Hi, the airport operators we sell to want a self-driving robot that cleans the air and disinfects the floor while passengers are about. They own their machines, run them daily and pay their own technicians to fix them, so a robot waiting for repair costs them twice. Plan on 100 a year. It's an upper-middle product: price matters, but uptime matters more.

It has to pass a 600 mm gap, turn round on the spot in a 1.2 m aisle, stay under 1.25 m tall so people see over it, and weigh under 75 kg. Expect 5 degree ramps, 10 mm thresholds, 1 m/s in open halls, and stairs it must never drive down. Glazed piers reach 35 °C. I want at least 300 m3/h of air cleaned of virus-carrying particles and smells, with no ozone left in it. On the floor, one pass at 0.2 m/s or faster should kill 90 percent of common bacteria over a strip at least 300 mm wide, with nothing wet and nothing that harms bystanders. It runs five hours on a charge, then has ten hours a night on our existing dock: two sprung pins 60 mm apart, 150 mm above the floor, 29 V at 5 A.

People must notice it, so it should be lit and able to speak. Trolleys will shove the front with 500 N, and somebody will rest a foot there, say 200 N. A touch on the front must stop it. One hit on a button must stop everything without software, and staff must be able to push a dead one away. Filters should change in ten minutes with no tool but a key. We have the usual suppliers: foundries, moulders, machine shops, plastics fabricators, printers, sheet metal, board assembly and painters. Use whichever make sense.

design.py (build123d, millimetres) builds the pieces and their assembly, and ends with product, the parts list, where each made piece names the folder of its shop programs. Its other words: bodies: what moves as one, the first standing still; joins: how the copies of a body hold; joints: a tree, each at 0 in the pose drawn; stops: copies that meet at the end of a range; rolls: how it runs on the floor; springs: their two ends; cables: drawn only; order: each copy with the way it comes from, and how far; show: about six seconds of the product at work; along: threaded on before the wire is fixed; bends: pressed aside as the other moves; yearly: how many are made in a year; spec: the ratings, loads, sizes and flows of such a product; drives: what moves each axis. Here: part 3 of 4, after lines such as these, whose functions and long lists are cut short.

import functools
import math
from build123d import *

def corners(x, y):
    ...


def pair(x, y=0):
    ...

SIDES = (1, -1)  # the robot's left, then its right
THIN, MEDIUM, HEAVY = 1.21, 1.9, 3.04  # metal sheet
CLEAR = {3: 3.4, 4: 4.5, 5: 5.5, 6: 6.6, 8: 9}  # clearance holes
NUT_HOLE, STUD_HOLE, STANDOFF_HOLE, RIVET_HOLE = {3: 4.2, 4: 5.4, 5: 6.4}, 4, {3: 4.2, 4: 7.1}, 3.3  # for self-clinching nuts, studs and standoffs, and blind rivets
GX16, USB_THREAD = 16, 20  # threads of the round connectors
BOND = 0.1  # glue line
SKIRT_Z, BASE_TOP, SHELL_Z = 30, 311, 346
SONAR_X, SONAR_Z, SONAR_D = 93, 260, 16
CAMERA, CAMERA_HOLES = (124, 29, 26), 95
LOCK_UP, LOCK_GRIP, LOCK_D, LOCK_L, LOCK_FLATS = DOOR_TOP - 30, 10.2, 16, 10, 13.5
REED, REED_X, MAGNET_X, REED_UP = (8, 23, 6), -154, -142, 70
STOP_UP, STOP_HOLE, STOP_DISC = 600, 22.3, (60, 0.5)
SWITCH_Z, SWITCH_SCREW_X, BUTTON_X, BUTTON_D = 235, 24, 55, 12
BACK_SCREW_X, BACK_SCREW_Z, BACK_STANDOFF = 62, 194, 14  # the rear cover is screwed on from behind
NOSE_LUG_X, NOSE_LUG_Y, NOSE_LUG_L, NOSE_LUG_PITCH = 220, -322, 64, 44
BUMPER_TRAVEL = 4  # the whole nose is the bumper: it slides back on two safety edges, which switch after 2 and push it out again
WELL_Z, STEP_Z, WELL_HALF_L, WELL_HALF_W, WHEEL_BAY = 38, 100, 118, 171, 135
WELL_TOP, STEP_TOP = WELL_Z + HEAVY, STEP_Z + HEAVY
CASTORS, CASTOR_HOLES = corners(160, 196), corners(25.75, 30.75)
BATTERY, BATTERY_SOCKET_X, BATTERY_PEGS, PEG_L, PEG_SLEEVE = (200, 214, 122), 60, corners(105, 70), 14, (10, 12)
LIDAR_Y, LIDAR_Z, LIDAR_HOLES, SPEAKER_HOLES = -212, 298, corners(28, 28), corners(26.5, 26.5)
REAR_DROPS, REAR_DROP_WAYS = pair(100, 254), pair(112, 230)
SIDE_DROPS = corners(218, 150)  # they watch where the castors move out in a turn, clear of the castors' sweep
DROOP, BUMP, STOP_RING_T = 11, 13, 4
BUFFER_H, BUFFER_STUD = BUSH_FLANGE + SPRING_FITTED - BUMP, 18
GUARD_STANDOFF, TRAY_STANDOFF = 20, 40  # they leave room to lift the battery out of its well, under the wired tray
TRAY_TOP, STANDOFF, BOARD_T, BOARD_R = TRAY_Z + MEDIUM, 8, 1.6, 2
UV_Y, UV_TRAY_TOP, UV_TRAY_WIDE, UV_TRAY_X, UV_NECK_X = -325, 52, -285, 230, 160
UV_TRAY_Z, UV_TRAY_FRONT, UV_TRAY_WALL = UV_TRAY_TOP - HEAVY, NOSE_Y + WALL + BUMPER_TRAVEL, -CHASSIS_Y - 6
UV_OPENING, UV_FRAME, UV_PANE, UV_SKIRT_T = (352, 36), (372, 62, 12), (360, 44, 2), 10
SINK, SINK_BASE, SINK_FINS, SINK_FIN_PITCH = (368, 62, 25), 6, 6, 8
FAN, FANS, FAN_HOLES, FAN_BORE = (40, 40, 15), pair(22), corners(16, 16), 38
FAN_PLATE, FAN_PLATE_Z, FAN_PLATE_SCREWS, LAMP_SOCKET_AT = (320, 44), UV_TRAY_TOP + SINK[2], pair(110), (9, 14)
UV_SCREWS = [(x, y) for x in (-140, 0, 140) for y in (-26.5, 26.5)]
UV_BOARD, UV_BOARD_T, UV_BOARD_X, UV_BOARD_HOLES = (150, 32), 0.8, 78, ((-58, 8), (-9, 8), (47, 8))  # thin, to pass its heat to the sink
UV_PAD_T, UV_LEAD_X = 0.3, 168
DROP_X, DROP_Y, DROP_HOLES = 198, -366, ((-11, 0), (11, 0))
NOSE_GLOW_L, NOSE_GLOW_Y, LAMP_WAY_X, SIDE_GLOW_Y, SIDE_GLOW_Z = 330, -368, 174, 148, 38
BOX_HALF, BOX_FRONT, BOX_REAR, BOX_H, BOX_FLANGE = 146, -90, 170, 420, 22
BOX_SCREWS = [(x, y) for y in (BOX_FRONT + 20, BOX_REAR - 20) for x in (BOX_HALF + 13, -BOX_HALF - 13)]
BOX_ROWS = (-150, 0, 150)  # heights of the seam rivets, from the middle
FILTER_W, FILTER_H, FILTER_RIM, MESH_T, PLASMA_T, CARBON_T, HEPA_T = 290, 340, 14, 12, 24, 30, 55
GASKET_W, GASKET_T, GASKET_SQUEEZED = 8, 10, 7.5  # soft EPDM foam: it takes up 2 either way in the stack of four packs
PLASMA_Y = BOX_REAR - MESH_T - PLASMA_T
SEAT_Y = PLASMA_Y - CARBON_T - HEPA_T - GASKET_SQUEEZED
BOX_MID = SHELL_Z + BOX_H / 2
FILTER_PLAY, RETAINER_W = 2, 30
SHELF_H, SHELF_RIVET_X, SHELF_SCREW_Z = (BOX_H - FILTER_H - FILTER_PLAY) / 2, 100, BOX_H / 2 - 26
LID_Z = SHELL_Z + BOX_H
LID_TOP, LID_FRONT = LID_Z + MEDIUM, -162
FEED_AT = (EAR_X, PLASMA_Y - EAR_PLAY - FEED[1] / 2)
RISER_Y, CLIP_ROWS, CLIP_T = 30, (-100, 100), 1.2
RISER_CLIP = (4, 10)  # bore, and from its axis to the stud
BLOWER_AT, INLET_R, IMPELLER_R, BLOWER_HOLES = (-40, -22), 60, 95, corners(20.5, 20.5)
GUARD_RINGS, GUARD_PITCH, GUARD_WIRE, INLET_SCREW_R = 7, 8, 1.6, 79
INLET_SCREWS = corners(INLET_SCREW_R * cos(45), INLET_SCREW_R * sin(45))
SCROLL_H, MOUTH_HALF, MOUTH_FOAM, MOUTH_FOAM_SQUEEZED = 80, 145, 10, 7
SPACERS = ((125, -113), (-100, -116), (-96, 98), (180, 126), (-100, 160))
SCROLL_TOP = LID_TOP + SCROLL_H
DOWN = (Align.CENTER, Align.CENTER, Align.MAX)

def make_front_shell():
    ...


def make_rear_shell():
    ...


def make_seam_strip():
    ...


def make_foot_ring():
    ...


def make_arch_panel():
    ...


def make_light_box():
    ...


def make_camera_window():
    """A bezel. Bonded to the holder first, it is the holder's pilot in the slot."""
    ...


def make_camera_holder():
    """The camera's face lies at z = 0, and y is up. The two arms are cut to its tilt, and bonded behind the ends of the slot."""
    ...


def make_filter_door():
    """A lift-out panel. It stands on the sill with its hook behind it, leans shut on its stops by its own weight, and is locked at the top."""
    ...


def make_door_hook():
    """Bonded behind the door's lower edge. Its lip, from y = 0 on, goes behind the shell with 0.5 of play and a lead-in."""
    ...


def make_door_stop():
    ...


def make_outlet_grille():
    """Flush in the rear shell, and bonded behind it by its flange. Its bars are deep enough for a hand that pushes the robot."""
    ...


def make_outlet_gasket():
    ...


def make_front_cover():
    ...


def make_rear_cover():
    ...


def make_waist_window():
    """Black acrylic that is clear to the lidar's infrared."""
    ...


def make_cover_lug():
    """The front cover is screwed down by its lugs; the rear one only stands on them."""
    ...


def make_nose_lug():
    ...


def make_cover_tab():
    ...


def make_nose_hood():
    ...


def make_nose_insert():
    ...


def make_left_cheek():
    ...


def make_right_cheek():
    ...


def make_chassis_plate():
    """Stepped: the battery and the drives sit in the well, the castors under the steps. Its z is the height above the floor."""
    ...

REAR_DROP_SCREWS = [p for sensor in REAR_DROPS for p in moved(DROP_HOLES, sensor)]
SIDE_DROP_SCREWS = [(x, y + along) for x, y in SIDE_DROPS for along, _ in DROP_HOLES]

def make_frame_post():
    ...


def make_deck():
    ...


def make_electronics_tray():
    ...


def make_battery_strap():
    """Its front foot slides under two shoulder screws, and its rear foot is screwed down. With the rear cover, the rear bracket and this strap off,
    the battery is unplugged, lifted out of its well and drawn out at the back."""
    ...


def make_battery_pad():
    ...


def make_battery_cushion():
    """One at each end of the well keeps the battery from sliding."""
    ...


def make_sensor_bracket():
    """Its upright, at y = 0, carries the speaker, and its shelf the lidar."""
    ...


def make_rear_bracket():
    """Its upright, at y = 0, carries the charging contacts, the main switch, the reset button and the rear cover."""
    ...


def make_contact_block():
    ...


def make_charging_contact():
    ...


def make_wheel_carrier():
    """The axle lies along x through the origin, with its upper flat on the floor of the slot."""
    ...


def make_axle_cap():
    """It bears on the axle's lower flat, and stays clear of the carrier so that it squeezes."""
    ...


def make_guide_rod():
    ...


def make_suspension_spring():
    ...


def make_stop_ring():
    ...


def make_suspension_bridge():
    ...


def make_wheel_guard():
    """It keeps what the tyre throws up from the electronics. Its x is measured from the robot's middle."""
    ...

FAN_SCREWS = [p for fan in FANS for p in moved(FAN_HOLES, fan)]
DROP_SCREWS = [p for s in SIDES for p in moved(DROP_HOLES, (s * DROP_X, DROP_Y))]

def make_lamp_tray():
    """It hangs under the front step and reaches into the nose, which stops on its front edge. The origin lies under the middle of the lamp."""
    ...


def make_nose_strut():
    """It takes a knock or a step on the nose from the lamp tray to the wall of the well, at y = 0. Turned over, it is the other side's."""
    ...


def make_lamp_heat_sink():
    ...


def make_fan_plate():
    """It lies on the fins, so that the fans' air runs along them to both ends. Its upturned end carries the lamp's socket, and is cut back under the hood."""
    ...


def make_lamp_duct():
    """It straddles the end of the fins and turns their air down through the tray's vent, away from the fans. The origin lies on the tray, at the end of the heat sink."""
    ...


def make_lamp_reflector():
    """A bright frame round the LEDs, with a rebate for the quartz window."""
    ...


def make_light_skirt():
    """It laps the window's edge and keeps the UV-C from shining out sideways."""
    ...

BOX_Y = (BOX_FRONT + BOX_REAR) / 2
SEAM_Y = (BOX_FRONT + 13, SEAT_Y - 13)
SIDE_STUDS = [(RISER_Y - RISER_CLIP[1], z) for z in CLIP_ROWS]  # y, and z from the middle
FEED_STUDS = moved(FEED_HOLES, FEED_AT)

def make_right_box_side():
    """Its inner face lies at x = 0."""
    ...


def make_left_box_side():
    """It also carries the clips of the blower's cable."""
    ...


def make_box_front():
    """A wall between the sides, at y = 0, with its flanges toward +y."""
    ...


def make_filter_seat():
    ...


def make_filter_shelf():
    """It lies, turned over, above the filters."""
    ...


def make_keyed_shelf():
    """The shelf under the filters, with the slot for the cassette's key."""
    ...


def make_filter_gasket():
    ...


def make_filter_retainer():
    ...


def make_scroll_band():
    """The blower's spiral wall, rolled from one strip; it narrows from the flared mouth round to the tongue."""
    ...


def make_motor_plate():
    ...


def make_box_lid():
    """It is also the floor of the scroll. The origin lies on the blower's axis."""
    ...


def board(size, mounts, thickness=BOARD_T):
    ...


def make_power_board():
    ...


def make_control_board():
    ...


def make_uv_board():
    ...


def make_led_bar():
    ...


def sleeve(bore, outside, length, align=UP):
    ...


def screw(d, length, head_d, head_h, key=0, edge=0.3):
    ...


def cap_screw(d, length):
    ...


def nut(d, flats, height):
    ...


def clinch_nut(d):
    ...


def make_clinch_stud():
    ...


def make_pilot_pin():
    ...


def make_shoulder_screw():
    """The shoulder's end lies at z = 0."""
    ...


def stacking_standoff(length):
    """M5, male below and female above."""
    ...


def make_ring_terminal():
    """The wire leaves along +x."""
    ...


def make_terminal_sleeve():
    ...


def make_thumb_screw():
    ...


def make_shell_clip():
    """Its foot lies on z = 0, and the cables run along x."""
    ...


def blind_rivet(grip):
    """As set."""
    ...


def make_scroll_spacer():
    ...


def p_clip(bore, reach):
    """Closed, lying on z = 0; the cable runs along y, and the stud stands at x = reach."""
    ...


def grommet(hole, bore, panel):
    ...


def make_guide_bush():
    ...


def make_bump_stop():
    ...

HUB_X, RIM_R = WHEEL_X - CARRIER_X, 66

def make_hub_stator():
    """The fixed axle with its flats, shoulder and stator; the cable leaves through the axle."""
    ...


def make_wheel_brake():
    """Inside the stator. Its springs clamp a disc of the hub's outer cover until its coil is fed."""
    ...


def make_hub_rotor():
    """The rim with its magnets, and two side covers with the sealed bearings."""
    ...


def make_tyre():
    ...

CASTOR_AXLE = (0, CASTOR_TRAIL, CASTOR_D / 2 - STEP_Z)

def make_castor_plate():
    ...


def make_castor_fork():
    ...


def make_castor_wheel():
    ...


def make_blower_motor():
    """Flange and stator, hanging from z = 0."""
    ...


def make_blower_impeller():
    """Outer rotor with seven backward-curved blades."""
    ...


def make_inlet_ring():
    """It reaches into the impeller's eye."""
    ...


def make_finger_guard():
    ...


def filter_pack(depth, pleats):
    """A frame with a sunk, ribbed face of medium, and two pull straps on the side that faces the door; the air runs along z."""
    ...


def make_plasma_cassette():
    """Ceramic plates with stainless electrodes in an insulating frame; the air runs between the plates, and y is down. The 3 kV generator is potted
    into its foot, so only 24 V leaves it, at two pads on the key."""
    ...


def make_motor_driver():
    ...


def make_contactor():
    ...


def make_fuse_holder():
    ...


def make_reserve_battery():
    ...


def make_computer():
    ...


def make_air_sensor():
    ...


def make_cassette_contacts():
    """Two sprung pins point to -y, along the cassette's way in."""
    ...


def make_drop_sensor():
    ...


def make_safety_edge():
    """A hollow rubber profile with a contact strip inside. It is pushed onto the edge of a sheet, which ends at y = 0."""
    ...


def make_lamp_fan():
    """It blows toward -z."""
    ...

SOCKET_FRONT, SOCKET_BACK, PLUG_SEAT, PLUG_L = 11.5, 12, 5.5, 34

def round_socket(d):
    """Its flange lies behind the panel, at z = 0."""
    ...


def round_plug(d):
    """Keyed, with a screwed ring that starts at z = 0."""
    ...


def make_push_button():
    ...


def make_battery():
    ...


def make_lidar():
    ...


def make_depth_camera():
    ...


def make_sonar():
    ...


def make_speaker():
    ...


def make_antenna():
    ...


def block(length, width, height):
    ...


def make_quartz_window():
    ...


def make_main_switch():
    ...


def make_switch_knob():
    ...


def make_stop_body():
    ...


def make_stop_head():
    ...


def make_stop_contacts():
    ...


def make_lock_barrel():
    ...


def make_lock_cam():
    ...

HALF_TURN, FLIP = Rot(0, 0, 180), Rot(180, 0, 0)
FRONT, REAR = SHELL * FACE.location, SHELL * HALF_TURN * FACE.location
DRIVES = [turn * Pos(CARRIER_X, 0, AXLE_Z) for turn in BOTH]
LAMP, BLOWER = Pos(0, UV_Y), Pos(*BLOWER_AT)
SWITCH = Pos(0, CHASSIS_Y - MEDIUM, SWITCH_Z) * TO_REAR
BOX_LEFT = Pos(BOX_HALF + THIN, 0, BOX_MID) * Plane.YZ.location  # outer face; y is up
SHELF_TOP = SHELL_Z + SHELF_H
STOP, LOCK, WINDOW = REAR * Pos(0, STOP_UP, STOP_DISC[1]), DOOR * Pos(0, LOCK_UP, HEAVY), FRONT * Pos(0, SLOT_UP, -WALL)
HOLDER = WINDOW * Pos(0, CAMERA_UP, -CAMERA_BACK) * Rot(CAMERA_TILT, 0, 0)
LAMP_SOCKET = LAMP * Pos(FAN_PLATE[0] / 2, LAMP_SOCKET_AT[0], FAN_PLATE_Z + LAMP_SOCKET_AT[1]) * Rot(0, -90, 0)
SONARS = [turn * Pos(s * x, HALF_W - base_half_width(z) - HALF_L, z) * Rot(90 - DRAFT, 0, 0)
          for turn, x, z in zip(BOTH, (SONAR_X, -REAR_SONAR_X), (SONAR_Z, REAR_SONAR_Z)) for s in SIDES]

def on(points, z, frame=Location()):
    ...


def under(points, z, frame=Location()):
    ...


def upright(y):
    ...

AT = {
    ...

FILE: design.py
    "Fan screw": on(FAN_SCREWS, FAN_PLATE_Z + THIN + FAN[2], LAMP),
    "Lamp socket": [LAMP_SOCKET],
    "Lamp socket nut": on([(0, 0)], THIN, LAMP_SOCKET),
    "Lamp plug": on([(0, 0)], PLUG_SEAT, LAMP_SOCKET),
    "Lamp reflector": on([(0, 0)], UV_TRAY_Z - UV_FRAME[2], LAMP),
    "Quartz window": on([(0, 0)], UV_TRAY_Z - UV_FRAME[2] + BOND, LAMP),
    "Light skirt": on([(0, 0)], UV_TRAY_Z - UV_FRAME[2], LAMP),
    "Lamp screw": on(UV_SCREWS, UV_TRAY_TOP + SINK_BASE, LAMP),
    "Drop sensor": under(pair(DROP_X, DROP_Y), UV_TRAY_Z) + under(REAR_DROPS, STEP_Z) + [place * Rot(0, 0, 90) for place in under(SIDE_DROPS, STEP_Z)],
    "Drop sensor screw": under(DROP_SCREWS, UV_TRAY_Z - 6.2) + under(REAR_DROP_SCREWS + SIDE_DROP_SCREWS, STEP_Z - 6.2),
    "Nose glow LED strip": on([(0, NOSE_GLOW_Y)], UV_TRAY_Z),
    "Left box side": on([(BOX_HALF, BOX_Y)], BOX_MID),
    "Right box side": [Pos(-BOX_HALF, BOX_Y, BOX_MID) * Rot(0, 180, 0)],
    "Box front": on([(0, BOX_FRONT)], BOX_MID),
    "Side stud": on(SIDE_STUDS, -THIN, BOX_LEFT),
    "Shelf stud": under(FEED_STUDS, SHELF_TOP),
    "Riser clip": [place * HALF_TURN for place in on([(RISER_Y, z) for z in CLIP_ROWS], 0, BOX_LEFT)],
    "Clip nut": on(SIDE_STUDS, 2 * CLIP_T, BOX_LEFT),
    "Filter seat": [Pos(0, SEAT_Y, BOX_MID) * HALF_TURN],
    "Keyed shelf": on([(0, SEAT_Y)], SHELF_TOP),
    "Filter shelf": [Pos(0, SEAT_Y, LID_Z - SHELF_H) * Rot(0, 180, 0)],
    "Shelf nut": under([(0, s * SHELF_SCREW_Z) for s in SIDES], -MEDIUM, upright(BOX_REAR)),
    "Shelf rivet": under(corners(SHELF_RIVET_X, SHELF_SCREW_Z), -THIN, upright(SEAT_Y)),
    "Seam rivet": [Pos(s * (BOX_HALF + THIN), y, BOX_MID + z) * Rot(0, 90 * s, 0) for s in SIDES for y in SEAM_Y for z in BOX_ROWS],
    "Filter gasket": [upright(SEAT_Y)],
    "HEPA filter": [upright(SEAT_Y + GASKET_SQUEEZED) * Pos(0, FILTER_PLAY / 2)],
    "Carbon filter": [upright(PLASMA_Y - CARBON_T) * Pos(0, FILTER_PLAY / 2)],
    "Plasma cassette": [upright(PLASMA_Y) * Pos(0, FILTER_PLAY / 2)],
    "Mesh filter": [upright(BOX_REAR - MESH_T) * Pos(0, FILTER_PLAY / 2)],
    "Filter retainer": [upright(BOX_REAR)],
    "Thumb screw": on([(0, s * SHELF_SCREW_Z) for s in SIDES], HEAVY, upright(BOX_REAR)),
    "Cassette contacts": under([FEED_AT], SHELF_TOP - MEDIUM),
    "Contacts nut": under(FEED_STUDS, SHELF_TOP - MEDIUM - 3),
    "Box lid": on([(0, 0)], LID_Z, BLOWER),
    "Lid nut": on(BOX_SCREWS, LID_TOP),
    "Lid screw": under(BOX_SCREWS, LID_Z - THIN),
    "Box screw": on(BOX_SCREWS, SHELL_Z + THIN),
    "Inlet ring": on([(0, 0)], LID_TOP, BLOWER),
    "Finger guard": on([(0, 0)], LID_Z, BLOWER),
    "Inlet ring screw": on(INLET_SCREWS, LID_TOP + 1, BLOWER),
    "Inlet ring nut": under(INLET_SCREWS, LID_Z - GUARD_WIRE, BLOWER),
    "Scroll band": on([(0, 0)], LID_TOP, BLOWER),
    "Scroll spacer": on(SPACERS, LID_TOP, BLOWER),
    "Motor plate": on([(0, 0)], SCROLL_TOP, BLOWER),
    "Scroll screw": under(SPACERS, LID_Z, BLOWER) + on(SPACERS, SCROLL_TOP + MEDIUM, BLOWER),
    "Blower motor": on([(0, 0)], SCROLL_TOP, BLOWER),
    "Blower impeller": on([(0, 0)], SCROLL_TOP, BLOWER),
    "Blower screw": on(BLOWER_HOLES, SCROLL_TOP + MEDIUM, BLOWER),
}


def placed(name, piece):
    return [place * piece for place in AT[name]]


if __name__ == "__main__":
    assembly = Compound(children=[
        *placed("Front shell", make_front_shell()),  # Front shell
        *placed("Rear shell", make_rear_shell()),  # Rear shell
        *placed("Seam strip", make_seam_strip()),  # Seam strip
        *placed("Foot ring", make_foot_ring()),  # Foot ring
        *placed("Ring insert", sleeve(4, 5, 6, DOWN)),  # Ring insert
        *placed("Shell screw", cap_screw(4, 10)),  # Shell screw
        *placed("Pilot pin", make_pilot_pin()),  # Pilot pin
        *placed("Shell cable clip", make_shell_clip()),  # Shell cable clip
        *placed("Shell socket", round_socket(GX16)),  # Shell socket
        *placed("Shell socket nut", nut(GX16, GX16 + 2, 2)),  # Shell socket nut
        *placed("Shell plug", round_plug(GX16)),  # Shell plug
        *placed("Camera socket", round_socket(USB_THREAD)),  # Camera socket
        *placed("Camera socket nut", nut(USB_THREAD, USB_THREAD + 3, 2)),  # Camera socket nut
        *placed("Camera plug", round_plug(USB_THREAD)),  # Camera plug
        *placed("Arch panel", make_arch_panel()),  # Arch panel
        *placed("Light box", make_light_box()),  # Light box
        *placed("LED bar", make_led_bar()),  # LED bar
        *placed("Camera window", make_camera_window()),  # Camera window
        *placed("Camera holder", make_camera_holder()),  # Camera holder
        *placed("Depth camera", make_depth_camera()),  # Depth camera
        *placed("Camera screw", cap_screw(4, 12)),  # Camera screw
        *placed("Filter door", make_filter_door()),  # Filter door
        *placed("Door hook", make_door_hook()),  # Door hook
        *placed("Door stop", make_door_stop()),  # Door stop
        *placed("Outlet grille", make_outlet_grille()),  # Outlet grille
        *placed("Outlet gasket", make_outlet_gasket()),  # Outlet gasket
        *placed("Lock barrel", make_lock_barrel()),  # Lock barrel
        *placed("Lock nut", nut(LOCK_D, 19, 2.5)),  # Lock nut
        *placed("Lock cam", make_lock_cam()),  # Lock cam
        *placed("Door switch", block(*REED)),  # Door switch
        *placed("Door magnet", block(*REED)),  # Door magnet
        *placed("Emergency stop disc", sleeve(STOP_HOLE, *STOP_DISC)),  # Emergency stop disc
        *placed("Emergency stop body", make_stop_body()),  # Emergency stop body
        *placed("Emergency stop head", make_stop_head()),  # Emergency stop head
        *placed("Emergency stop nut", sleeve(22, 29, 6)),  # Emergency stop nut
        *placed("Emergency stop contacts", make_stop_contacts()),  # Emergency stop contacts
        *placed("Front cover", make_front_cover()),  # Front cover
        *placed("Rear cover", make_rear_cover()),  # Rear cover
        *placed("Waist window", make_waist_window()),  # Waist window
        *placed("Cover lug", make_cover_lug()),  # Cover lug
        *placed("Cover tab", make_cover_tab()),  # Cover tab
        *placed("Cover insert", sleeve(4, 5, 6, DOWN)),  # Cover insert
        *placed("Cover screw", cap_screw(4, 10)),  # Cover screw
        *placed("Back standoff", sleeve(4, STANDOFF_HOLE[4], BACK_STANDOFF)),  # Back standoff
        *placed("Back screw", screw(4, 8, 7.6, 2.2, 2.5, 1.6)),  # Back screw
        *placed("Side glow LED strip", block(10, 100, 4)),  # Side glow LED strip
        *placed("Ultrasonic sensor", make_sonar()),  # Ultrasonic sensor
        *placed("Sensor nut", nut(SONAR_D, 22, 4)),  # Sensor nut
        *placed("Nose hood", make_nose_hood()),  # Nose hood
        *placed("Nose insert", make_nose_insert()),  # Nose insert
        *placed("Left cheek", make_left_cheek()),  # Left cheek
        *placed("Right cheek", make_right_cheek()),  # Right cheek
        *placed("Nose lug", make_nose_lug()),  # Nose lug
        *placed("Lug insert", sleeve(4, 5, 6, DOWN)),  # Lug insert
        *placed("Nose screw", make_shoulder_screw()),  # Nose screw
        *placed("Safety edge", make_safety_edge()),  # Safety edge
        *placed("Nose strut", make_nose_strut()),  # Nose strut
        *placed("Strut nut", clinch_nut(5)),  # Strut nut
        *placed("Strut screw", cap_screw(5, 10)),  # Strut screw
        *placed("Strut foot nut", clinch_nut(5)),  # Strut foot nut
        *placed("Strut foot screw", cap_screw(5, 10)),  # Strut foot screw
        *placed("Chassis plate", make_chassis_plate()),  # Chassis plate
        *placed("Bridge nut", clinch_nut(5)),  # Bridge nut
        *placed("Strap nut", clinch_nut(5)),  # Strap nut
        *placed("Strap pin", make_shoulder_screw()),  # Strap pin
        *placed("Battery peg", sleeve(4, STANDOFF_HOLE[4], PEG_L)),  # Battery peg
        *placed("Peg sleeve", sleeve(STANDOFF_HOLE[4], *PEG_SLEEVE)),  # Peg sleeve
        *placed("Step grommet", grommet(12, 8, HEAVY)),  # Step grommet
        *placed("Lamp tray nut", clinch_nut(4)),  # Lamp tray nut
        *placed("Earth stud", make_clinch_stud()),  # Earth stud
        *placed("Earth nut", nut(4, 7, 5)),  # Earth nut
        *placed("Castor plate", make_castor_plate()),  # Castor plate
        *placed("Castor fork", make_castor_fork()),  # Castor fork
        *placed("Castor wheel", make_castor_wheel()),  # Castor wheel
        *placed("Castor screw", cap_screw(8, 16)),  # Castor screw
        *placed("Castor nut", nut(8, 13, 9.2)),  # Castor nut
        *placed("Guide rod", make_guide_rod()),  # Guide rod
        *placed("Rod foot screw", cap_screw(6, 16)),  # Rod foot screw
        *placed("Rod top screw", cap_screw(6, 16)),  # Rod top screw
        *placed("Stop ring", make_stop_ring()),  # Stop ring
        *placed("Wheel carrier", make_wheel_carrier()),  # Wheel carrier
        *placed("Upper bush", make_guide_bush()),  # Upper bush
        *placed("Lower bush", make_guide_bush()),  # Lower bush
        *placed("Bump stop", make_bump_stop()),  # Bump stop
        *placed("Hub motor stator", make_hub_stator()),  # Hub motor stator
        *placed("Hub motor rotor", make_hub_rotor()),  # Hub motor rotor
        *placed("Wheel brake", make_wheel_brake()),  # Wheel brake
        *placed("Tyre", make_tyre()),  # Tyre
        *placed("Axle cap", make_axle_cap()),  # Axle cap
        *placed("Axle screw", cap_screw(6, 25)),  # Axle screw
        *placed("Suspension spring", make_suspension_spring()),  # Suspension spring
        *placed("Suspension bridge", make_suspension_bridge()),  # Suspension bridge
        *placed("Tray nut", clinch_nut(5)),  # Tray nut
        *placed("Bridge screw", cap_screw(5, 10)),  # Bridge screw
        *placed("Guard standoff", stacking_standoff(GUARD_STANDOFF)),  # Guard standoff
        *placed("Wheel guard", make_wheel_guard()),  # Wheel guard
        *placed("Tray standoff", stacking_standoff(TRAY_STANDOFF)),  # Tray standoff
        *placed("Battery cushion", make_battery_cushion()),  # Battery cushion
        *placed("Battery", make_battery()),  # Battery
        *placed("Battery strap", make_battery_strap()),  # Battery strap
        *placed("Battery pad", make_battery_pad()),  # Battery pad
        *placed("Strap screw", cap_screw(5, 10)),  # Strap screw
        *placed("Electronics tray", make_electronics_tray()),  # Electronics tray
        *placed("Unit nut", clinch_nut(4)),  # Unit nut
        *placed("Tray screw", cap_screw(5, 10)),  # Tray screw
        *placed("Tray grommet", grommet(16, 12, MEDIUM)),  # Tray grommet
        *placed("Standoff", sleeve(3, STANDOFF_HOLE[3], STANDOFF)),  # Standoff
        *placed("Control board", make_control_board()),  # Control board
        *placed("Power board", make_power_board()),  # Power board
        *placed("Board screw", cap_screw(3, 6)),  # Board screw
        *placed("Motor driver", make_motor_driver()),  # Motor driver
        *placed("Contactor", make_contactor()),  # Contactor
        *placed("Main fuse", make_fuse_holder()),  # Main fuse
        *placed("Board fuse", make_fuse_holder()),  # Board fuse
        *placed("Reserve battery", make_reserve_battery()),  # Reserve battery
        *placed("Unit screw, thread lock", cap_screw(4, 8)),  # Unit screw, thread lock
        *placed("Sensor bracket", make_sensor_bracket()),  # Sensor bracket
        *placed("Lidar", make_lidar()),  # Lidar
        *placed("Lidar screw", cap_screw(3, 8)),  # Lidar screw

        *placed("Speaker nut", clinch_nut(3)),  # Speaker nut
        *placed("Speaker", make_speaker()),  # Speaker
        *placed("Speaker screw", cap_screw(3, 6)),  # Speaker screw
        *placed("Rear bracket", make_rear_bracket()),  # Rear bracket
        *placed("Bracket nut", clinch_nut(4)),  # Bracket nut
        *placed("Bracket screw", cap_screw(4, 8)),  # Bracket screw
        *placed("Contact block", make_contact_block()),  # Contact block
        *placed("Block screw", cap_screw(4, 10)),  # Block screw
        *placed("Charging contact", make_charging_contact()),  # Charging contact
        *placed("Ring terminal", make_ring_terminal()),  # Ring terminal
        *placed("Terminal sleeve", make_terminal_sleeve()),  # Terminal sleeve
        *placed("Contact washer", sleeve(4.3, 12, 1)),  # Contact washer
        *placed("Terminal screw", cap_screw(4, 10)),  # Terminal screw
        *placed("Main switch", make_main_switch()),  # Main switch
        *placed("Main switch knob", make_switch_knob()),  # Main switch knob
        *placed("Switch screw", cap_screw(4, 8)),  # Switch screw
        *placed("Reset button", make_push_button()),  # Reset button
        *placed("Brake release button", make_push_button()),  # Brake release button
        *placed("Button nut", nut(BUTTON_D, 14, 2)),  # Button nut
        *placed("Frame post", make_frame_post()),  # Frame post
        *placed("Post screw", cap_screw(6, 16)),  # Post screw
        *placed("Deck", make_deck()),  # Deck
        *placed("Deck nut", clinch_nut(4)),  # Deck nut
        *placed("Deck screw", cap_screw(6, 16)),  # Deck screw
        *placed("Deck grommet", grommet(20, 15, HEAVY)),  # Deck grommet
        *placed("Computer", make_computer()),  # Computer
        *placed("Air sensor", make_air_sensor()),  # Air sensor
        *placed("Computer screw", cap_screw(4, 10)),  # Computer screw
        *placed("Antenna", make_antenna()),  # Antenna
        *placed("Antenna nut", nut(6, 10, 5.2)),  # Antenna nut
        *placed("Lamp tray", make_lamp_tray()),  # Lamp tray
        *placed("Lamp tray screw", cap_screw(4, 10)),  # Lamp tray screw
        *placed("Lamp grommet", grommet(12, 8, HEAVY)),  # Lamp grommet
        *placed("Lamp heat sink", make_lamp_heat_sink()),  # Lamp heat sink
        *placed("Lead sleeve", sleeve(3, CLEAR[4], 10)),  # Lead sleeve
        *placed("Thermal pad", board(UV_BOARD, UV_BOARD_HOLES, UV_PAD_T)),  # Thermal pad
        *placed("UV board", make_uv_board()),  # UV board
        *placed("UV board screw", cap_screw(3, 6)),  # UV board screw
        *placed("Lamp duct", make_lamp_duct()),  # Lamp duct
        *placed("Fan plate", make_fan_plate()),  # Fan plate
        *placed("Fan plate screw", cap_screw(3, 25)),  # Fan plate screw
        *placed("Lamp fan", make_lamp_fan()),  # Lamp fan
        *placed("Fan screw", cap_screw(3, 40)),  # Fan screw
        *placed("Lamp socket", round_socket(GX16)),  # Lamp socket
        *placed("Lamp socket nut", nut(GX16, GX16 + 2, 2)),  # Lamp socket nut
        *placed("Lamp plug", round_plug(GX16)),  # Lamp plug
        *placed("Lamp reflector", make_lamp_reflector()),  # Lamp reflector
        *placed("Quartz window", make_quartz_window()),  # Quartz window
        *placed("Light skirt", make_light_skirt()),  # Light skirt
        *placed("Lamp screw", cap_screw(3, 16)),  # Lamp screw
        *placed("Drop sensor", make_drop_sensor()),  # Drop sensor
        *placed("Drop sensor screw", cap_screw(3, 10)),  # Drop sensor screw
        *placed("Nose glow LED strip", block(NOSE_GLOW_L, 10, 4)),  # Nose glow LED strip
        *placed("Left box side", make_left_box_side()),  # Left box side
        *placed("Right box side", make_right_box_side()),  # Right box side
        *placed("Box front", make_box_front()),  # Box front
        *placed("Side stud", make_clinch_stud()),  # Side stud
        *placed("Shelf stud", make_clinch_stud()),  # Shelf stud
        *placed("Riser clip", p_clip(*RISER_CLIP)),  # Riser clip
        *placed("Clip nut", nut(4, 7, 5)),  # Clip nut
        *placed("Filter seat", make_filter_seat()),  # Filter seat
        *placed("Keyed shelf", make_keyed_shelf()),  # Keyed shelf
        *placed("Filter shelf", make_filter_shelf()),  # Filter shelf
        *placed("Shelf nut", clinch_nut(5)),  # Shelf nut
        *placed("Shelf rivet", blind_rivet(THIN + MEDIUM)),  # Shelf rivet
        *placed("Seam rivet", blind_rivet(2 * THIN)),  # Seam rivet
        *placed("Filter gasket", make_filter_gasket()),  # Filter gasket
        *placed("HEPA filter", filter_pack(HEPA_T, 22)),  # HEPA filter
        *placed("Carbon filter", filter_pack(CARBON_T, 10)),  # Carbon filter
        *placed("Plasma cassette", make_plasma_cassette()),  # Plasma cassette
        *placed("Mesh filter", filter_pack(MESH_T, 4)),  # Mesh filter
        *placed("Filter retainer", make_filter_retainer()),  # Filter retainer
        *placed("Thumb screw", make_thumb_screw()),  # Thumb screw
        *placed("Cassette contacts", make_cassette_contacts()),  # Cassette contacts
        *placed("Contacts nut", nut(4, 7, 5)),  # Contacts nut
        *placed("Box lid", make_box_lid()),  # Box lid
        *placed("Lid nut", clinch_nut(4)),  # Lid nut
        *placed("Lid screw", cap_screw(4, 6)),  # Lid screw
        *placed("Box screw", cap_screw(4, 8)),  # Box screw
        *placed("Inlet ring", make_inlet_ring()),  # Inlet ring
        *placed("Finger guard", make_finger_guard()),  # Finger guard
        *placed("Inlet ring screw", cap_screw(4, 12)),  # Inlet ring screw
        *placed("Inlet ring nut", nut(4, 7, 5)),  # Inlet ring nut
        *placed("Scroll band", make_scroll_band()),  # Scroll band
        *placed("Scroll spacer", make_scroll_spacer()),  # Scroll spacer
        *placed("Motor plate", make_motor_plate()),  # Motor plate
        *placed("Scroll screw", cap_screw(4, 8)),  # Scroll screw
        *placed("Blower motor", make_blower_motor()),  # Blower motor
        *placed("Blower impeller", make_blower_impeller()),  # Blower impeller
        *placed("Blower screw", cap_screw(4, 8)),  # Blower screw
    ])


# ---- The product

MADE = {
    ("ABS", "#f4f3f0 paint"): ["Front shell", "Rear shell", "Outlet grille"],
    ("aluminium 5052-H32", "#f4f3f0 paint"): ["Filter door"],
    ("ABS", "white plastic"): ["Seam strip", "Light box", "Door stop", "Door hook"],
    ("ABS", "black plastic"): ["Foot ring", "Camera holder", "Cover lug", "Cover tab", "Nose lug"],
    ("PC", "#dfe9e4 plastic"): ["Arch panel"],
    ("FR4", "white"): ["LED bar", "UV board"],
    ("acrylic", "black plastic"): ["Camera window"],
    ("foam", "black foam"): ["Outlet gasket", "Filter gasket", "Battery pad", "Battery cushion"],
    ("ABS", "#121214 paint"): ["Front cover", "Rear cover", "Nose hood", "Left cheek", "Right cheek"],
    ("acrylic", "#050507 plastic"): ["Waist window"],
    ("ABS", "#f4f3f0 plastic"): ["Nose insert"],
    ("mild steel S235", "dark grey paint"): ["Chassis plate", "Suspension bridge", "Sensor bracket", "Rear bracket", "Deck", "Nose strut"],
    ("structural steel S355", "dark grey paint"): ["Lamp tray"],
    ("steel C45", "blackened steel"): ["Guide rod"],
    ("rubber NBR", "black rubber"): ["Stop ring"],
    ("aluminium 6061-T6", "aluminium"): ["Wheel carrier", "Lamp reflector"],
    ("mild steel S235", "zinc steel"): ["Axle cap"],
    ("spring steel", "steel"): ["Suspension spring"],
    ("galvanised steel DX51D", "zinc steel"): ["Battery strap", "Wheel guard", "Electronics tray", "Fan plate", "Left box side", "Right box side", "Box front", "Filter seat", "Keyed shelf", "Filter shelf",
                                               "Filter retainer", "Box lid", "Scroll band", "Motor plate"],
    ("FR4", "green"): ["Control board", "Power board"],
    ("acetal (POM)", "black plastic"): ["Contact block"],
    ("brass C360", "nickel"): ["Charging contact"],
    ("aluminium 6063-T6", "aluminium"): ["Frame post", "Lamp heat sink"],
    ("silicone", "black rubber"): ["Light skirt"],
    ("ABS", "grey plastic"): ["Lamp duct"],
}
STANDARD = {  # screws of the frame, the drives and the blower that have no locking nut get medium thread lock
    "ISO4762 M3x6": ["Board screw", "Speaker screw", "UV board screw"],
    "ISO4762 M3x8": ["Lidar screw"],
    "ISO4762 M3x10": ["Drop sensor screw"],
    "ISO4762 M3x16": ["Lamp screw"],
    "ISO4762 M3x25": ["Fan plate screw"],
    "ISO4762 M3x40": ["Fan screw"],
    "ISO4762 M4x6": ["Lid screw"],
    "ISO4762 M4x8": ["Unit screw, thread lock", "Bracket screw", "Switch screw", "Box screw", "Scroll screw", "Blower screw"],
    "ISO4762 M4x10": ["Shell screw", "Cover screw", "Block screw", "Terminal screw", "Computer screw", "Lamp tray screw"],
    "ISO4762 M4x12": ["Inlet ring screw", "Camera screw"],
    "ISO4762 M5x10": ["Bridge screw", "Strap screw", "Tray screw", "Strut screw", "Strut foot screw"],
    "ISO4762 M6x16": ["Rod foot screw", "Rod top screw", "Post screw", "Deck screw"],
    "ISO4762 M6x25": ["Axle screw"],
    "ISO4762 M8x16": ["Castor screw"],
    "ISO7380 M4x8": ["Back screw"],
    "ISO4032 M6": ["Antenna nut"],
    "ISO10511 M4": ["Earth nut", "Clip nut", "Contacts nut", "Inlet ring nut"],
    "ISO7040 M8": ["Castor nut"],
    "CLINCH M3": ["Speaker nut"],
    "CLINCH M4": ["Lamp tray nut", "Unit nut", "Bracket nut", "Deck nut", "Lid nut"],
    "CLINCH M5": ["Bridge nut", "Strap nut", "Tray nut", "Strut nut", "Strut foot nut", "Shelf nut"],
    "STANDOFF M3x8": ["Standoff"],
    "STANDOFF M4x14": ["Back standoff", "Battery peg"],
    "STUD M4x10": ["Earth stud", "Side stud", "Shelf stud"],
    "INSERT M4x6": ["Ring insert", "Cover insert", "Lug insert"],
}
PITCH = {3: 0.5, 4: 0.7, 5: 0.8, 6: 1, 12: 0.75, 16: 1, 20: 1, 22: 1.5}


def thread(male, d, start, end, points=((0, 0),)):
    return [{"male": male, "d": d, "pitch": PITCH[d], "from": [x, y, start], "to": [x, y, end]} for x, y in points]


def unit(name, material, finish, grams, threads=()):
    return {"bought": name, "material": material, "finish": finish, "grams": grams, **({"threads": threads} if threads else {})}


HUB_MOTOR = "brushless hub servo motor 6.5 inch, direct drive, 24 V 200 W, 5 N m rated, 12 N m peak, with Hall sensors, 4096 count encoder and spring-applied brake 5 N m, 10 W"
CASTOR = "swivel castor, top plate 77 x 67 for M8, 75 x 25 rubber, 60 kg"
EC_BLOWER = "brushless EC motor with centrifugal fan impeller 190, 24 V 90 W, 0.2 N m, 3400 rpm, 360 m3/h at 300 Pa, Hall sensor speed signal"
STOP_BUTTON = "emergency stop mushroom switch for a 22.3 hole and a 3 mm panel, latching, two NC contacts 24 V 3 A"
ISOLATOR = "battery isolator switch 48 V 50 A"
CAM_LOCK = "cam lock 16 x 10, cam 30"
PUSH_BUTTON, RING_TERMINAL = "sealed push button switch M12, momentary, one NO contact 24 V 2 A", "crimp ring terminal M4, blue, 1.5-2.5 mm2"
SONAR, BUSH = "ultrasonic sensor M16, 5 V, 4 m", "flanged sintered bush 12 x 18 x 20, flange 24 x 3"
SHOULDER_SCREW = unit("slotted shoulder screw DIN 923 M4, shoulder 5.5 x 3.5, with locking patch", "steel", "zinc steel", 2, thread(True, 4, 0, -5))


def connector(name, kind, d, grams):
    """A panel socket with its nut, and the cable plug that screws onto it."""
    socket = f"{kind}, panel socket"
    return {f"{name} socket": unit(socket, "zinc", "nickel", grams, thread(True, d, 0, SOCKET_FRONT)), f"{name} socket nut": unit(socket, "brass", "nickel", 1.5, thread(False, d, 0, 2)),
            f"{name} plug": unit(f"{kind}, cable plug", "zinc", "nickel", 2 * grams, thread(False, d, 0, SOCKET_FRONT - PLUG_SEAT))}


def standoff(length):
    return unit(f"male-female hexagon standoff M5 x {length} + 8, 8 across flats, brass", "brass", "brass", 0.4575 * length, thread(True, 5, -1.2, -8) + thread(False, 5, length, length - 10))


UNITS = {
    "Hub motor stator": unit(HUB_MOTOR, "steel", "steel", 1600),
    "Hub motor rotor": unit(HUB_MOTOR, "aluminium", "black paint", 1150),
    "Wheel brake": unit(HUB_MOTOR, "steel", "steel", 600),
    "Tyre": unit(HUB_MOTOR, "rubber", "grey rubber", 450),
    "Castor plate": unit(CASTOR, "zinc steel", "zinc steel", 153),
    "Castor fork": unit(CASTOR, "zinc steel", "zinc steel", 194),
    "Castor wheel": unit(CASTOR, "rubber", "grey rubber", 92),
    "Upper bush": unit(BUSH, "sintered bronze", "bronze", 22.6),
    "Lower bush": unit(BUSH, "sintered bronze", "bronze", 22.6),
    "Bump stop": unit("rubber buffer 25 x 30 with one stud M6 x 18", "rubber", "black rubber", 28, thread(True, 6, 0, -BUFFER_STUD)),
    "Blower motor": unit(EC_BLOWER, "aluminium", "aluminium", 650, thread(False, 4, 0, -9, BLOWER_HOLES)),
    "Blower impeller": unit(EC_BLOWER, "PA6-GF30", "black plastic", 520),
    "Inlet ring": unit("inlet ring for a 190 centrifugal fan", "zinc steel", "zinc steel", 120),
    "Finger guard": unit("wire finger guard for the inlet ring of a 190 centrifugal fan", "zinc steel", "zinc steel", 32),
    "Scroll spacer": unit("hexagon spacer M4 x 80, female-female, 7 across flats", "brass", "brass", 27, thread(False, 4, 0, 10) + thread(False, 4, SCROLL_H, SCROLL_H - 10)),
    "Seam rivet": {**unit("steel blind rivet 3.2 x 6, dome, zinc steel, grip 0.5 to 3", "mild steel", "zinc steel", 0.6), "set": True},
    "Shelf rivet": {**unit("steel blind rivet 3.2 x 8, dome, zinc steel, grip 3 to 5", "mild steel", "zinc steel", 0.7), "set": True},
    "Mesh filter": unit("washable mesh prefilter 290 x 340 x 12", "PP", "grey plastic", 220),
    "HEPA filter": unit("pleated electret HEPA H13 filter 290 x 340 x 55 with pull straps, 130 Pa at 360 m3/h", "PP", "white", 850),
    "Carbon filter": unit("activated carbon honeycomb filter 290 x 340 x 30 with pull straps, 45 Pa at 360 m3/h", "PP", "black", 1300),
    "Plasma cassette": unit("dielectric barrier plasma cassette 290 x 340 x 24 with potted generator, 24 V 12 W", "ceramic", "white", 950),
    "Cassette contacts": unit("contact block with two sprung pins, stroke 5, 24 V 3 A", "PBT", "black plastic", 16),
    "Battery": unit("lithium battery pack 25.6 V 40 Ah, 1024 Wh, with BMS protection, thermistor, and state of charge on CAN", "steel", "#24466e paint", 9000),
    "Main fuse": unit("MIDI fuse 40 A in its holder", "PA6", "black plastic", 45),
    "Board fuse": unit("blade fuse 20 A in its holder", "PA6", "black plastic", 40),
    "Reserve battery": unit("lithium iron phosphate battery pack 25.6 V 0.6 Ah, eight 14500 cells with protection, in a flanged case", "ABS", "blue plastic", 200),
    "Main switch": unit(ISOLATOR, "PA6", "black plastic", 130, thread(False, 4, 0, -9, pair(SWITCH_SCREW_X))),
    "Main switch knob": unit(ISOLATOR, "PA6", "red plastic", 15),
    "Contactor": unit("DC contactor 50 A, coil 24 V 3 W", "PBT", "grey plastic", 190),
    "Motor driver": unit("two-channel hub servo driver 24 V, 2 x 15 A, 30 A peak, CAN", "aluminium", "black paint", 430),
    "Computer": unit("fanless computer 12 V 20 W with Wi-Fi, LTE, CAN and audio amplifier", "aluminium", "dark grey paint", 950),
    "Antenna": unit("Wi-Fi and LTE antenna, M6 stud", "ABS", "black plastic", 25, thread(True, 6, 0, -10)),
    "Lidar": unit("2D lidar scanner 77 x 77 x 39, 30 m, 5 V 2 W", "PC", "black plastic", 190, thread(False, 3, 0, 8, LIDAR_HOLES)),
    "Depth camera": unit("stereo depth camera 124 x 29 x 26, USB 5 V 3 W", "aluminium", "#2b3038 paint", 116, thread(False, 4, -CAMERA[2], 7 - CAMERA[2], pair(CAMERA_HOLES / 2))),
    "Ultrasonic sensor": unit(SONAR, "PBT", "#1c1c1f plastic", 14, thread(True, 16, 0, -24)),
    "Sensor nut": unit(SONAR, "PBT", "black plastic", 1, thread(False, 16, 0, 4)),
    "Drop sensor": unit("infrared distance sensor 20 to 150 mm, 5 V", "ABS", "black plastic", 3),
    "Air sensor": unit("air quality sensor 5 V, 8 channels: PM1, PM2.5, PM4, PM10, VOC, NOx, humidity, temperature", "ABS", "green plastic", 45),
    "Speaker": unit("voice speaker in a 66 mm square frame, 5 W into 8 ohm", "steel", "black paint", 138),
    "Side glow LED strip": unit("blue LED strip potted in polyurethane, self-adhesive, 100 long, 24 V 1 W", "polyurethane", "#19b4ff plastic", 6),
    "Nose glow LED strip": unit("blue LED strip potted in polyurethane, self-adhesive, 330 long, 24 V 3 W", "polyurethane", "#19b4ff plastic", 18),
    "Quartz window": unit("fused quartz glass window 360 x 44 x 2", "glass", "clear", 70),
    "Emergency stop body": unit(STOP_BUTTON, "PA6", "yellow plastic", 14, thread(True, 22, -0.5, -13)),
    "Emergency stop head": unit(STOP_BUTTON, "PA6", "red plastic", 14),
    "Emergency stop nut": unit(STOP_BUTTON, "PA6", "grey plastic", 4, thread(False, 22, 0, 6)),
    "Emergency stop contacts": unit(STOP_BUTTON, "PA6", "grey plastic", 28),
    "Emergency stop disc": unit("yellow legend disc 60 for a 22 mm button", "PVC", "yellow plastic", 2),
    "Lock barrel": unit(CAM_LOCK, "zinc", "chrome", 8, thread(True, LOCK_D, 0, -LOCK_L)),
    "Lock nut": unit(CAM_LOCK, "zinc steel", "zinc steel", 2.2, thread(False, LOCK_D, 0, 2.5)),
    "Lock cam": unit(CAM_LOCK, "zinc steel", "chrome", 12.5),
    "Door switch": unit("reed switch in a flat case, 24 V 0.5 A", "ABS", "white plastic", 2),
    "Door magnet": unit("actuator magnet in a flat case 23 x 8 x 6, pulls in at 10 mm", "ABS", "white plastic", 3),
    "Thumb screw": unit("knurled thumb screw M5 x 16, with collar, head 20 x 11.5", "stainless steel 303", "stainless steel", 16.2, thread(True, 5, 0, -16)),
    "Nose screw": SHOULDER_SCREW,
    "Strap pin": SHOULDER_SCREW,
    "Guard standoff": standoff(GUARD_STANDOFF),
    "Tray standoff": standoff(TRAY_STANDOFF),
    "Pilot pin": unit("self-clinching pilot pin 6 x 10, tapered", "stainless steel", "stainless steel", 2.1),
    "Safety edge": unit("rubber safety edge 100 x 16 x 10 with a contact strip, 24 V, 8k2 end resistor, switches at 2 mm and 25 N", "rubber", "black rubber", 14),
    "Lamp fan": unit("axial fan 40 x 40 x 15, 24 V 2 W, 17 m3/h", "PBT", "black plastic", 24),
    "Thermal pad": unit("insulating thermal pad 150 x 32 x 0.3, 3 W/m K", "silicone", "grey rubber", 4),
    "Ring terminal": unit(RING_TERMINAL, "copper", "tin", 0.74),
    "Terminal sleeve": unit(RING_TERMINAL, "PVC", "blue plastic", 0.09),
    **{name: unit(PUSH_BUTTON, "stainless steel", "stainless steel", 7, thread(True, BUTTON_D, 0, -14)) for name in ("Reset button", "Brake release button")},
    "Button nut": unit(PUSH_BUTTON, "brass", "nickel", 1, thread(False, BUTTON_D, 0, 2)),
    **connector("Lamp", "GX16 keyed round connector, 10 pins, 125 V 5 A", GX16, 12),
    **connector("Shell", "GX16 keyed round connector, 10 pins, 125 V 5 A", GX16, 12),
    **connector("Camera", "USB 3 connector in a screwed M20 shell", USB_THREAD, 16),
    "Contact washer": unit("large washer ISO 7093 M4", "brass", "brass", 1),
    "Tray grommet": unit("push-in rubber grommet 16 x 12, 2 mm panel", "rubber", "black rubber", 1.2),
    "Deck grommet": unit("push-in rubber grommet 20 x 15, 3 mm panel", "rubber", "black rubber", 2),
    "Lamp grommet": unit("push-in rubber grommet 12 x 8, 3 mm panel", "rubber", "black rubber", 1),
    "Lead sleeve": unit("silicone grommet sleeve 4.5 x 3, 10 long", "silicone", "black rubber", 0.1),
    "Peg sleeve": unit("rubber sleeve 10 x 7, 12 long", "rubber", "black rubber", 0.6),
    "Step grommet": unit("push-in rubber grommet 12 x 8, 3 mm panel", "rubber", "black rubber", 1),
    "Riser clip": unit("nylon P-clip 4 mm, 10 wide, M4, black", "PA6", "black plastic", 0.5),
    "Shell cable clip": unit("self-adhesive cable clip 8 mm, foot 20 x 20", "PA6", "white plastic", 1.3),
}


def copies(*names):
    """All copies of these pieces; a name with a number stands for itself."""
    return [copy for name in names for copy in ([f"{name}-{k + 1}" for k in range(len(AT[name]))] if name in AT else [name])]


def share(name, k, of=2):
    """The copies of a piece that belong to the k-th of several like assemblies."""
    each = len(AT[name]) // of
    return copies(name)[k * each:(k + 1) * each]


def point(frame, *local):
    return [round(v, 2) for v in (frame * Pos(*local)).position]


def way(frame, *local):
    return [round(v, 4) for v in (frame * Pos(*local)).position - frame.position]


def join(how, name, *others):
    """Each copy of a piece to the one other copy, or to the others in turn."""
    mine, others = copies(name), copies(*others)
    return [[copy, others[k * len(others) // len(mine)], how] for k, copy in enumerate(mine)]


ABOVE, BELOW, AHEAD, BEHIND, LEFT, RIGHT = [0, 0, 1], [0, 0, -1], [0, -1, 0], [0, 1, 0], [1, 0, 0], [-1, 0, 0]
OUT_FRONT, IN_FRONT, OUT_REAR, IN_REAR = way(FRONT, 0, 0, 1), way(FRONT, 0, 0, -1), way(REAR, 0, 0, 1), way(REAR, 0, 0, -1)


def put(side, travel, *names):
    return {"put": copies(*names), "from": side, "travel": travel}


def each(side, travel, *names):
    """One step for each piece, all from the same side."""
    return [put(side, travel, name) for name in names]


def bench(group, first, side, travel, *steps):
    """Builds a group on its first piece, and puts it in."""
    return [{"group": group, "steps": [{"put": copies(first)}, *steps]}, put(side, travel, "@" + group)]


def drive_steps(k):
    """The rods go in with the carrier, whose bushes set their spacing before they are screwed down."""
    rods = [step for rod, ring in zip(share("Guide rod", k), share("Stop ring", k)) for step in bench(rod.lower(), rod, BELOW, 130, put(ABOVE, 115, ring))]
    return bench(f"drive {k + 1}", f"Wheel carrier-{k + 1}", ABOVE, 130,
                 put(ABOVE, 25, *share("Upper bush", k)), put(BELOW, 25, *share("Lower bush", k)), put(ABOVE, 20, f"Bump stop-{k + 1}"),
                 put(BELOW, 30, *(f"{name}-{k + 1}" for name in ("Hub motor stator", "Hub motor rotor", "Wheel brake", "Tyre"))),
                 put(BELOW, 20, f"Axle cap-{k + 1}"), put(BELOW, 20, *share("Axle screw", k)), *rods)


def cover_steps(k, cover, side, *steps):
    lugs, glow, sonar = share("Cover lug", k), share("Side glow LED strip", k), SONARS[2 * k]
    return bench(cover.lower(), cover, side, 300, put(ABOVE, 20, f"Waist window-{k + 1}"), put(RIGHT, 20, lugs[0], glow[0]), put(LEFT, 20, lugs[1], glow[1]),
                 put(way(sonar, 0, 0, 1), 30, *share("Ultrasonic sensor", k)), put(way(sonar, 0, 0, -1), 30, *share("Sensor nut", k)), *steps)


BATTERY_LIFT = STEP_TOP - WELL_TOP + 2
DOOR_PARTS = copies("Filter door", "Door hook", "Door magnet", "Lock barrel", "Lock nut", "Lock cam")
ORDER = [
    {"put": ["Chassis plate-1"]},
    *each(BELOW, 20, "Bridge nut", "Strap nut", "Battery peg", "Earth stud"), put(BELOW, 20, *share("Bracket nut", 1)), put(BEHIND, 20, "Strut foot nut"),
    *each(ABOVE, 20, "Lamp tray nut", "Earth nut", "Strap pin", "Step grommet"), put(BELOW, 20, *copies("Drop sensor")[2:]), put(BELOW, 20, *copies("Drop sensor screw")[4:]),
    *[put(BELOW, 30, *(f"Castor {part}-{k + 1}" for part in ("plate", "fork", "wheel"))) for k in range(4)],
    put(ABOVE, 20, "Castor screw"), *[{"put": copies("Castor nut")[k::2], "path": [[0, 0, -12], [s * 10, 0, 0], [0, 0, -100]]} for k, s in enumerate(SIDES)],
    *[step for k in (1, 2) for step in bench(f"strut {k}", f"Nose strut-{k}", BELOW, 60, put(BEHIND, 10, f"Strut nut-{k}"))], put(AHEAD, 20, "Strut foot screw"),
    *drive_steps(0), *drive_steps(1), put(BELOW, 20, "Rod foot screw"),
    put(ABOVE, 80, "Suspension spring"),
    *[step for k in range(2) for step in bench(f"bridge {k + 1}", f"Suspension bridge-{k + 1}", ABOVE, 80, put(BELOW, 10, *share("Tray nut", k)))],
    *each(ABOVE, 20, "Bridge screw", "Rod top screw", "Guard standoff"), put(ABOVE, 90, "Wheel guard"), put(ABOVE, 20, "Tray standoff"), put(ABOVE, 60, "Battery cushion"), put(ABOVE, 20, "Peg sleeve"),
    *bench("electronics", "Electronics tray", ABOVE, 40, *each(BELOW, 20, "Unit nut", "Standoff"),
           *each(ABOVE, 20, "Tray grommet", "Control board", "Power board", "Board screw", "Motor driver", "Contactor", "Main fuse", "Board fuse", "Reserve battery", "Unit screw, thread lock")),
    put(ABOVE, 20, "Tray screw"),
    *bench("front sensors", "Sensor bracket", ABOVE, 40, put(ABOVE, 10, *share("Bracket nut", 0)), put(BEHIND, 10, "Speaker nut"),
           put(ABOVE, 20, "Lidar"), put(BELOW, 12, "Lidar screw"), *each(AHEAD, 40, "Speaker", "Speaker screw")),
    put(BELOW, 20, *share("Bracket screw", 0)),
    put(ABOVE, 20, "Frame post"), put(BELOW, 20, "Post screw"),
    *bench("deck", "Deck", ABOVE, 40, *each(BELOW, 15, "Deck nut", "Pilot pin", "Shell socket", "Camera socket"),
           *each(ABOVE, 20, "Shell socket nut", "Camera socket nut", "Deck grommet", "Antenna"), put(BELOW, 12, "Antenna nut")),
    *each(ABOVE, 20, "Deck screw", "Computer", "Air sensor", "Computer screw"),
    {"put": ["Battery-1"], "path": [[0, 0, BATTERY_LIFT], [0, 400, 0]]},
    {"group": "strap", "steps": [{"put": ["Battery strap-1"]}, put(BELOW, 10, "Battery pad")]}, {"put": ["@strap"], "path": [[0, 12, 0], [0, 0, BATTERY_LIFT - 3], [0, 420, 0]]},
    put(ABOVE, 20, "Strap screw"),
    *bench("rear panel", "Rear bracket", BEHIND, 60, put(AHEAD, 20, "Back standoff"), *each(BEHIND, 35, "Contact block", "Charging contact", "Reset button"),
           put(AHEAD, 20, *share("Button nut", 0)), put(AHEAD, 20, "Block screw"), put(AHEAD, 20, "Ring terminal", "Terminal sleeve"), *each(AHEAD, 20, "Contact washer", "Terminal screw"), put(AHEAD, 35, "Main switch", "Main switch knob"), put(BEHIND, 20, "Switch screw")),
    put(ABOVE, 20, *share("Bracket screw", 1)),
    *bench("air unit", "Filter seat", ABOVE, 60, put(BEHIND, 20, "Filter gasket"),
           *bench("lower shelf", "Keyed shelf", BEHIND, 20, put(AHEAD, 10, "Shelf nut-1"), put(ABOVE, 15, "Shelf stud"), *each(BELOW, 20, "Cassette contacts", "Contacts nut")),
           *bench("upper shelf", "Filter shelf", BEHIND, 20, put(AHEAD, 10, "Shelf nut-2")), put(AHEAD, 20, "Shelf rivet"),
           *bench("left side", "Left box side", LEFT, 20, put(RIGHT, 15, "Side stud")), put(RIGHT, 20, "Right box side"), put(AHEAD, 40, "Box front"),
           put(LEFT, 20, *share("Seam rivet", 0)), put(RIGHT, 20, *share("Seam rivet", 1)), *each(LEFT, 20, "Riser clip", "Clip nut"),
           *bench("blower", "Box lid", ABOVE, 40, *each(ABOVE, 20, "Lid nut", "Inlet ring", "Inlet ring screw"), *each(BELOW, 20, "Finger guard", "Inlet ring nut"),
                  *each(ABOVE, 20, "Scroll band", "Scroll spacer"), put(BELOW, 20, *share("Scroll screw", 0)),
                  *bench("blower motor", "Motor plate", ABOVE, 90, put(BELOW, 20, "Blower motor", "Blower impeller"), put(ABOVE, 20, "Blower screw")), put(ABOVE, 20, *share("Scroll screw", 1))),
           put(BELOW, 20, "Lid screw")),
    put(ABOVE, 20, "Box screw"),
    *each(BEHIND, 130, "HEPA filter", "Carbon filter", "Plasma cassette", "Mesh filter"), *each(BEHIND, 20, "Filter retainer", "Thumb screw"),
    *bench("shell", "Front shell", ABOVE, 560,
           *bench("arch light", "Light box", IN_FRONT, 40, put(OUT_FRONT, 30, "LED bar")), put(OUT_FRONT, 20, "Arch panel"),
           *bench("camera", "Camera holder", IN_FRONT, 40, put(way(HOLDER, 0, 0, 1), 40, "Depth camera"), put(way(HOLDER, 0, 0, -1), 20, "Camera screw"), put(OUT_FRONT, 20, "Camera window")),
           *bench("seam", "Seam strip", BEHIND, 40, put(RIGHT, 20, *share("Shell cable clip", 0)), put(LEFT, 20, *share("Shell cable clip", 1))),
           put(BEHIND, 290, "Foot ring"), put(BELOW, 10, "Ring insert"),
           *bench("rear half", "Rear shell", BEHIND, 290,
                  *each(IN_REAR, 20, "Outlet grille", "Outlet gasket", "Door stop", "Door switch"), put(OUT_REAR, 20, "Filter door"), *each(IN_REAR, 20, "Door hook", "Door magnet"),
                  put(OUT_REAR, 25, "Lock barrel"), *each(IN_REAR, 25, "Lock nut", "Lock cam"),
                  put(OUT_REAR, 20, "Brake release button"), put(IN_REAR, 20, *share("Button nut", 1)), put(OUT_REAR, 20, "Emergency stop disc"), put(OUT_REAR, 20, "Emergency stop body", "Emergency stop head"), *each(IN_REAR, 20, "Emergency stop nut", "Emergency stop contacts"))),
    put(BELOW, 20, "Shell screw"),
    *[{"put": copies(plug), "path": [[0, 0, 50], [-s * 70, 0, 0], [0, 150, 0]], "aside": {copy: [0, 400, 0] for copy in DOOR_PARTS}}  # through the filter door, which is lifted out for it
      for s, plug in zip(SIDES, ("Shell plug", "Camera plug"))],
    *cover_steps(1, "Rear cover", BEHIND, put(RIGHT, 20, "Cover tab-1"), put(LEFT, 20, "Cover tab-2")), put(BEHIND, 20, "Back screw"),
    *cover_steps(0, "Front cover", AHEAD, put(BELOW, 10, "Cover insert")), put(BELOW, 20, "Cover screw"),
    *bench("floor lamp", "Lamp tray", AHEAD, 160, *each(ABOVE, 20, "Lamp grommet", "Lamp heat sink"), *each(BELOW, 20, "Lead sleeve", "Thermal pad", "UV board", "UV board screw", "Lamp reflector"), put(ABOVE, 20, "Lamp screw"), put(ABOVE, 30, "Lamp duct"),
           *bench("lamp cooler", "Fan plate", ABOVE, 30, put(LEFT, 20, "Lamp socket"), put(RIGHT, 20, "Lamp socket nut")), *each(ABOVE, 45, "Fan plate screw", "Lamp fan", "Fan screw"),
           *each(BELOW, 20, "Quartz window", "Light skirt", "Nose glow LED strip"), put(BELOW, 20, *copies("Drop sensor")[:2]), put(BELOW, 20, *copies("Drop sensor screw")[:4]), put(AHEAD, 20, "Safety edge")),
    put(BELOW, 20, "Lamp tray screw"), put(AHEAD, 20, "Strut screw"), put(RIGHT, 12, "Lamp plug"),
    *bench("nose", "Nose hood", AHEAD, 300, put(LEFT, 20, "Left cheek"), put(RIGHT, 20, "Right cheek"), put(AHEAD, 40, "Nose insert"), put(BELOW, 50, "Nose lug"), put(BELOW, 10, "Lug insert")),
    put(BELOW, 20, "Nose screw"),
]

CLINCHED = [*((name, "Chassis plate") for name in ("Bridge nut", "Strap nut", "Strut foot nut", "Battery peg", "Lamp tray nut", "Earth stud")), ("Tray nut", "Suspension bridge"), ("Strut nut", "Nose strut"),
            ("Unit nut", "Electronics tray"), ("Standoff", "Electronics tray"), ("Speaker nut", "Sensor bracket"), ("Bracket nut", "Sensor bracket", "Chassis plate"), ("Back standoff", "Rear bracket"),
            ("Deck nut", "Deck"), ("Pilot pin", "Deck"), ("Shelf nut", "Keyed shelf", "Filter shelf"), ("Shelf stud", "Keyed shelf"), ("Side stud", "Left box side"), ("Lid nut", "Box lid")]
JOINS = [
    # The shell's halves and the nose are bonded with a methacrylate that fills 4 mm, which also fills the wedge at the foot ring; then they are filled and painted.
    # The lugs are bonded while screwed to a spare chassis and lamp tray, and the door's stops with the door in place.
    *join("glue", "Front shell", "Rear shell"), *join("glue", "Seam strip", "Front shell"), *join("glue", "Seam strip", "Rear shell"),
    *join("glue", "Foot ring", "Front shell"), *join("glue", "Foot ring", "Rear shell"),
    *join("glue", "Light box", "Front shell"),
    *join("glue", "Arch panel", "Light box"), *join("glue", "LED bar", "Light box"),  # double-sided tape, peeled to change a bar
    *join("glue", "Camera holder", "Front shell"), *join("glue", "Camera window", "Camera holder"),
    *join("glue", "Outlet grille", "Rear shell"), *join("glue", "Outlet gasket", "Outlet grille"), *join("glue", "Door stop", "Rear shell"), *join("glue", "Door switch", "Rear shell"),
    *join("glue", "Door magnet", "Filter door"), *join("glue", "Door hook", "Filter door"),  # epoxy
    *[pair for name in ("Waist window", "Cover lug", "Side glow LED strip") for pair in join("glue", name, "Front cover", "Rear cover")], *join("glue", "Cover tab", "Rear cover"),
    *join("glue", "Left cheek", "Nose hood"), *join("glue", "Right cheek", "Nose hood"), *join("glue", "Nose insert", "Nose hood"), *join("glue", "Nose lug", "Left cheek", "Right cheek"),
    *join("glue", "Quartz window", "Lamp reflector"), *join("glue", "Light skirt", "Lamp reflector"), *join("glue", "Lead sleeve", "Lamp heat sink"), *join("glue", "Peg sleeve", "Battery peg"),  # neutral-curing silicone adhesive
    *join("glue", "Lamp duct", "Lamp tray"),  # the same, which also seals it to the heat sink
    *join("glue", "Scroll band", "Box lid"),  # duct sealant
    *join("glue", "Filter gasket", "Filter seat"), *join("glue", "Battery pad", "Battery strap"), *join("glue", "Battery cushion", "Chassis plate"), *join("glue", "Nose glow LED strip", "Lamp tray"),  # self-adhesive
    *join("glue", "Safety edge", "Lamp tray"), *join("glue", "Shell cable clip", "Seam strip"),
    *join("press", "Ring insert", "Foot ring"), *join("press", "Cover insert", *2 * share("Cover lug", 0)), *join("press", "Lug insert", "Nose lug", "Nose lug"),  # melted in
    *join("press", "Upper bush", "Wheel carrier"), *join("press", "Lower bush", "Wheel carrier"), *join("press", "Charging contact", "Contact block"),
    *[[copy, "Keyed shelf-1", "rests"] for copy in copies("Mesh filter", "Plasma cassette", "Carbon filter", "HEPA filter")],  # the retainer also presses them onto the gasket
    *[pair for name, *sheets in CLINCHED for pair in join("press", name, *sheets)],  # the sheet flows into their undercuts, which are not drawn
]

SIDE_NAMES = ("left", "right")
CASTOR_NAMES = ("front left", "front right", "rear left", "rear right")
BODIES = {"frame": ["Chassis plate-1"], "impeller": copies("Blower impeller"), "lock cam": copies("Lock cam"), "stop head": copies("Emergency stop head"), "switch knob": copies("Main switch knob"),
          "nose": copies("Nose hood", "Nose insert", "Left cheek", "Right cheek", "Nose lug", "Lug insert", "Nose screw")}
JOINTS = [
    {"name": "blower", "type": "hinge", "on": "frame", "moves": "impeller", "at": [*BLOWER_AT, SCROLL_TOP - 30], "axis": ABOVE},
    {"name": "bumper", "type": "slide", "on": "frame", "moves": "nose", "at": [0, NOSE_LUG_Y, UV_TRAY_TOP], "axis": BEHIND, "range": [0, BUMPER_TRAVEL]},
    {"name": "lock", "type": "hinge", "on": "frame", "moves": "lock cam", "at": point(LOCK, 0, 0, 0), "axis": OUT_REAR, "range": [0, 90], "holds_by": ["Lock barrel-1", "Lock cam-1"]},
    {"name": "stop button", "type": "slide", "on": "frame", "moves": "stop head", "at": point(STOP, 0, 0, 39), "axis": IN_REAR, "range": [0, 5], "holds_by": ["Emergency stop body-1", "Emergency stop head-1"]},
    {"name": "main switch", "type": "hinge", "on": "frame", "moves": "switch knob", "at": point(SWITCH, 0, 0, 0), "axis": BEHIND, "range": [0, 90], "holds_by": ["Main switch-1", "Main switch knob-1"]},
]
for k, side in enumerate(SIDE_NAMES):
    BODIES[f"{side} carrier"] = [copy for name in ("Wheel carrier", "Upper bush", "Lower bush", "Bump stop", "Hub motor stator", "Wheel brake", "Axle cap", "Axle screw") for copy in share(name, k)]
    BODIES[f"{side} wheel"] = share("Hub motor rotor", k) + share("Tyre", k)
    JOINTS += [{"name": f"{side} suspension", "type": "slide", "on": "frame", "moves": f"{side} carrier", "at": point(DRIVES[k], 0, 0, 0), "axis": ABOVE, "range": [-DROOP, BUMP]},
               {"name": f"{side} wheel", "type": "hinge", "on": f"{side} carrier", "moves": f"{side} wheel", "at": point(DRIVES[k], HUB_X, 0, 0), "axis": LEFT}]
for k, corner in enumerate(CASTOR_NAMES):
    BODIES[f"{corner} fork"], BODIES[f"{corner} castor"] = [f"Castor fork-{k + 1}"], [f"Castor wheel-{k + 1}"]
    JOINTS += [{"name": f"{corner} swivel", "type": "hinge", "on": "frame", "moves": f"{corner} fork", "at": [*CASTORS[k], STEP_Z], "axis": ABOVE},
               {"name": f"{corner} castor", "type": "hinge", "on": f"{corner} fork", "moves": f"{corner} castor", "at": point(AT["Castor fork"][k], *CASTOR_AXLE), "axis": LEFT}]
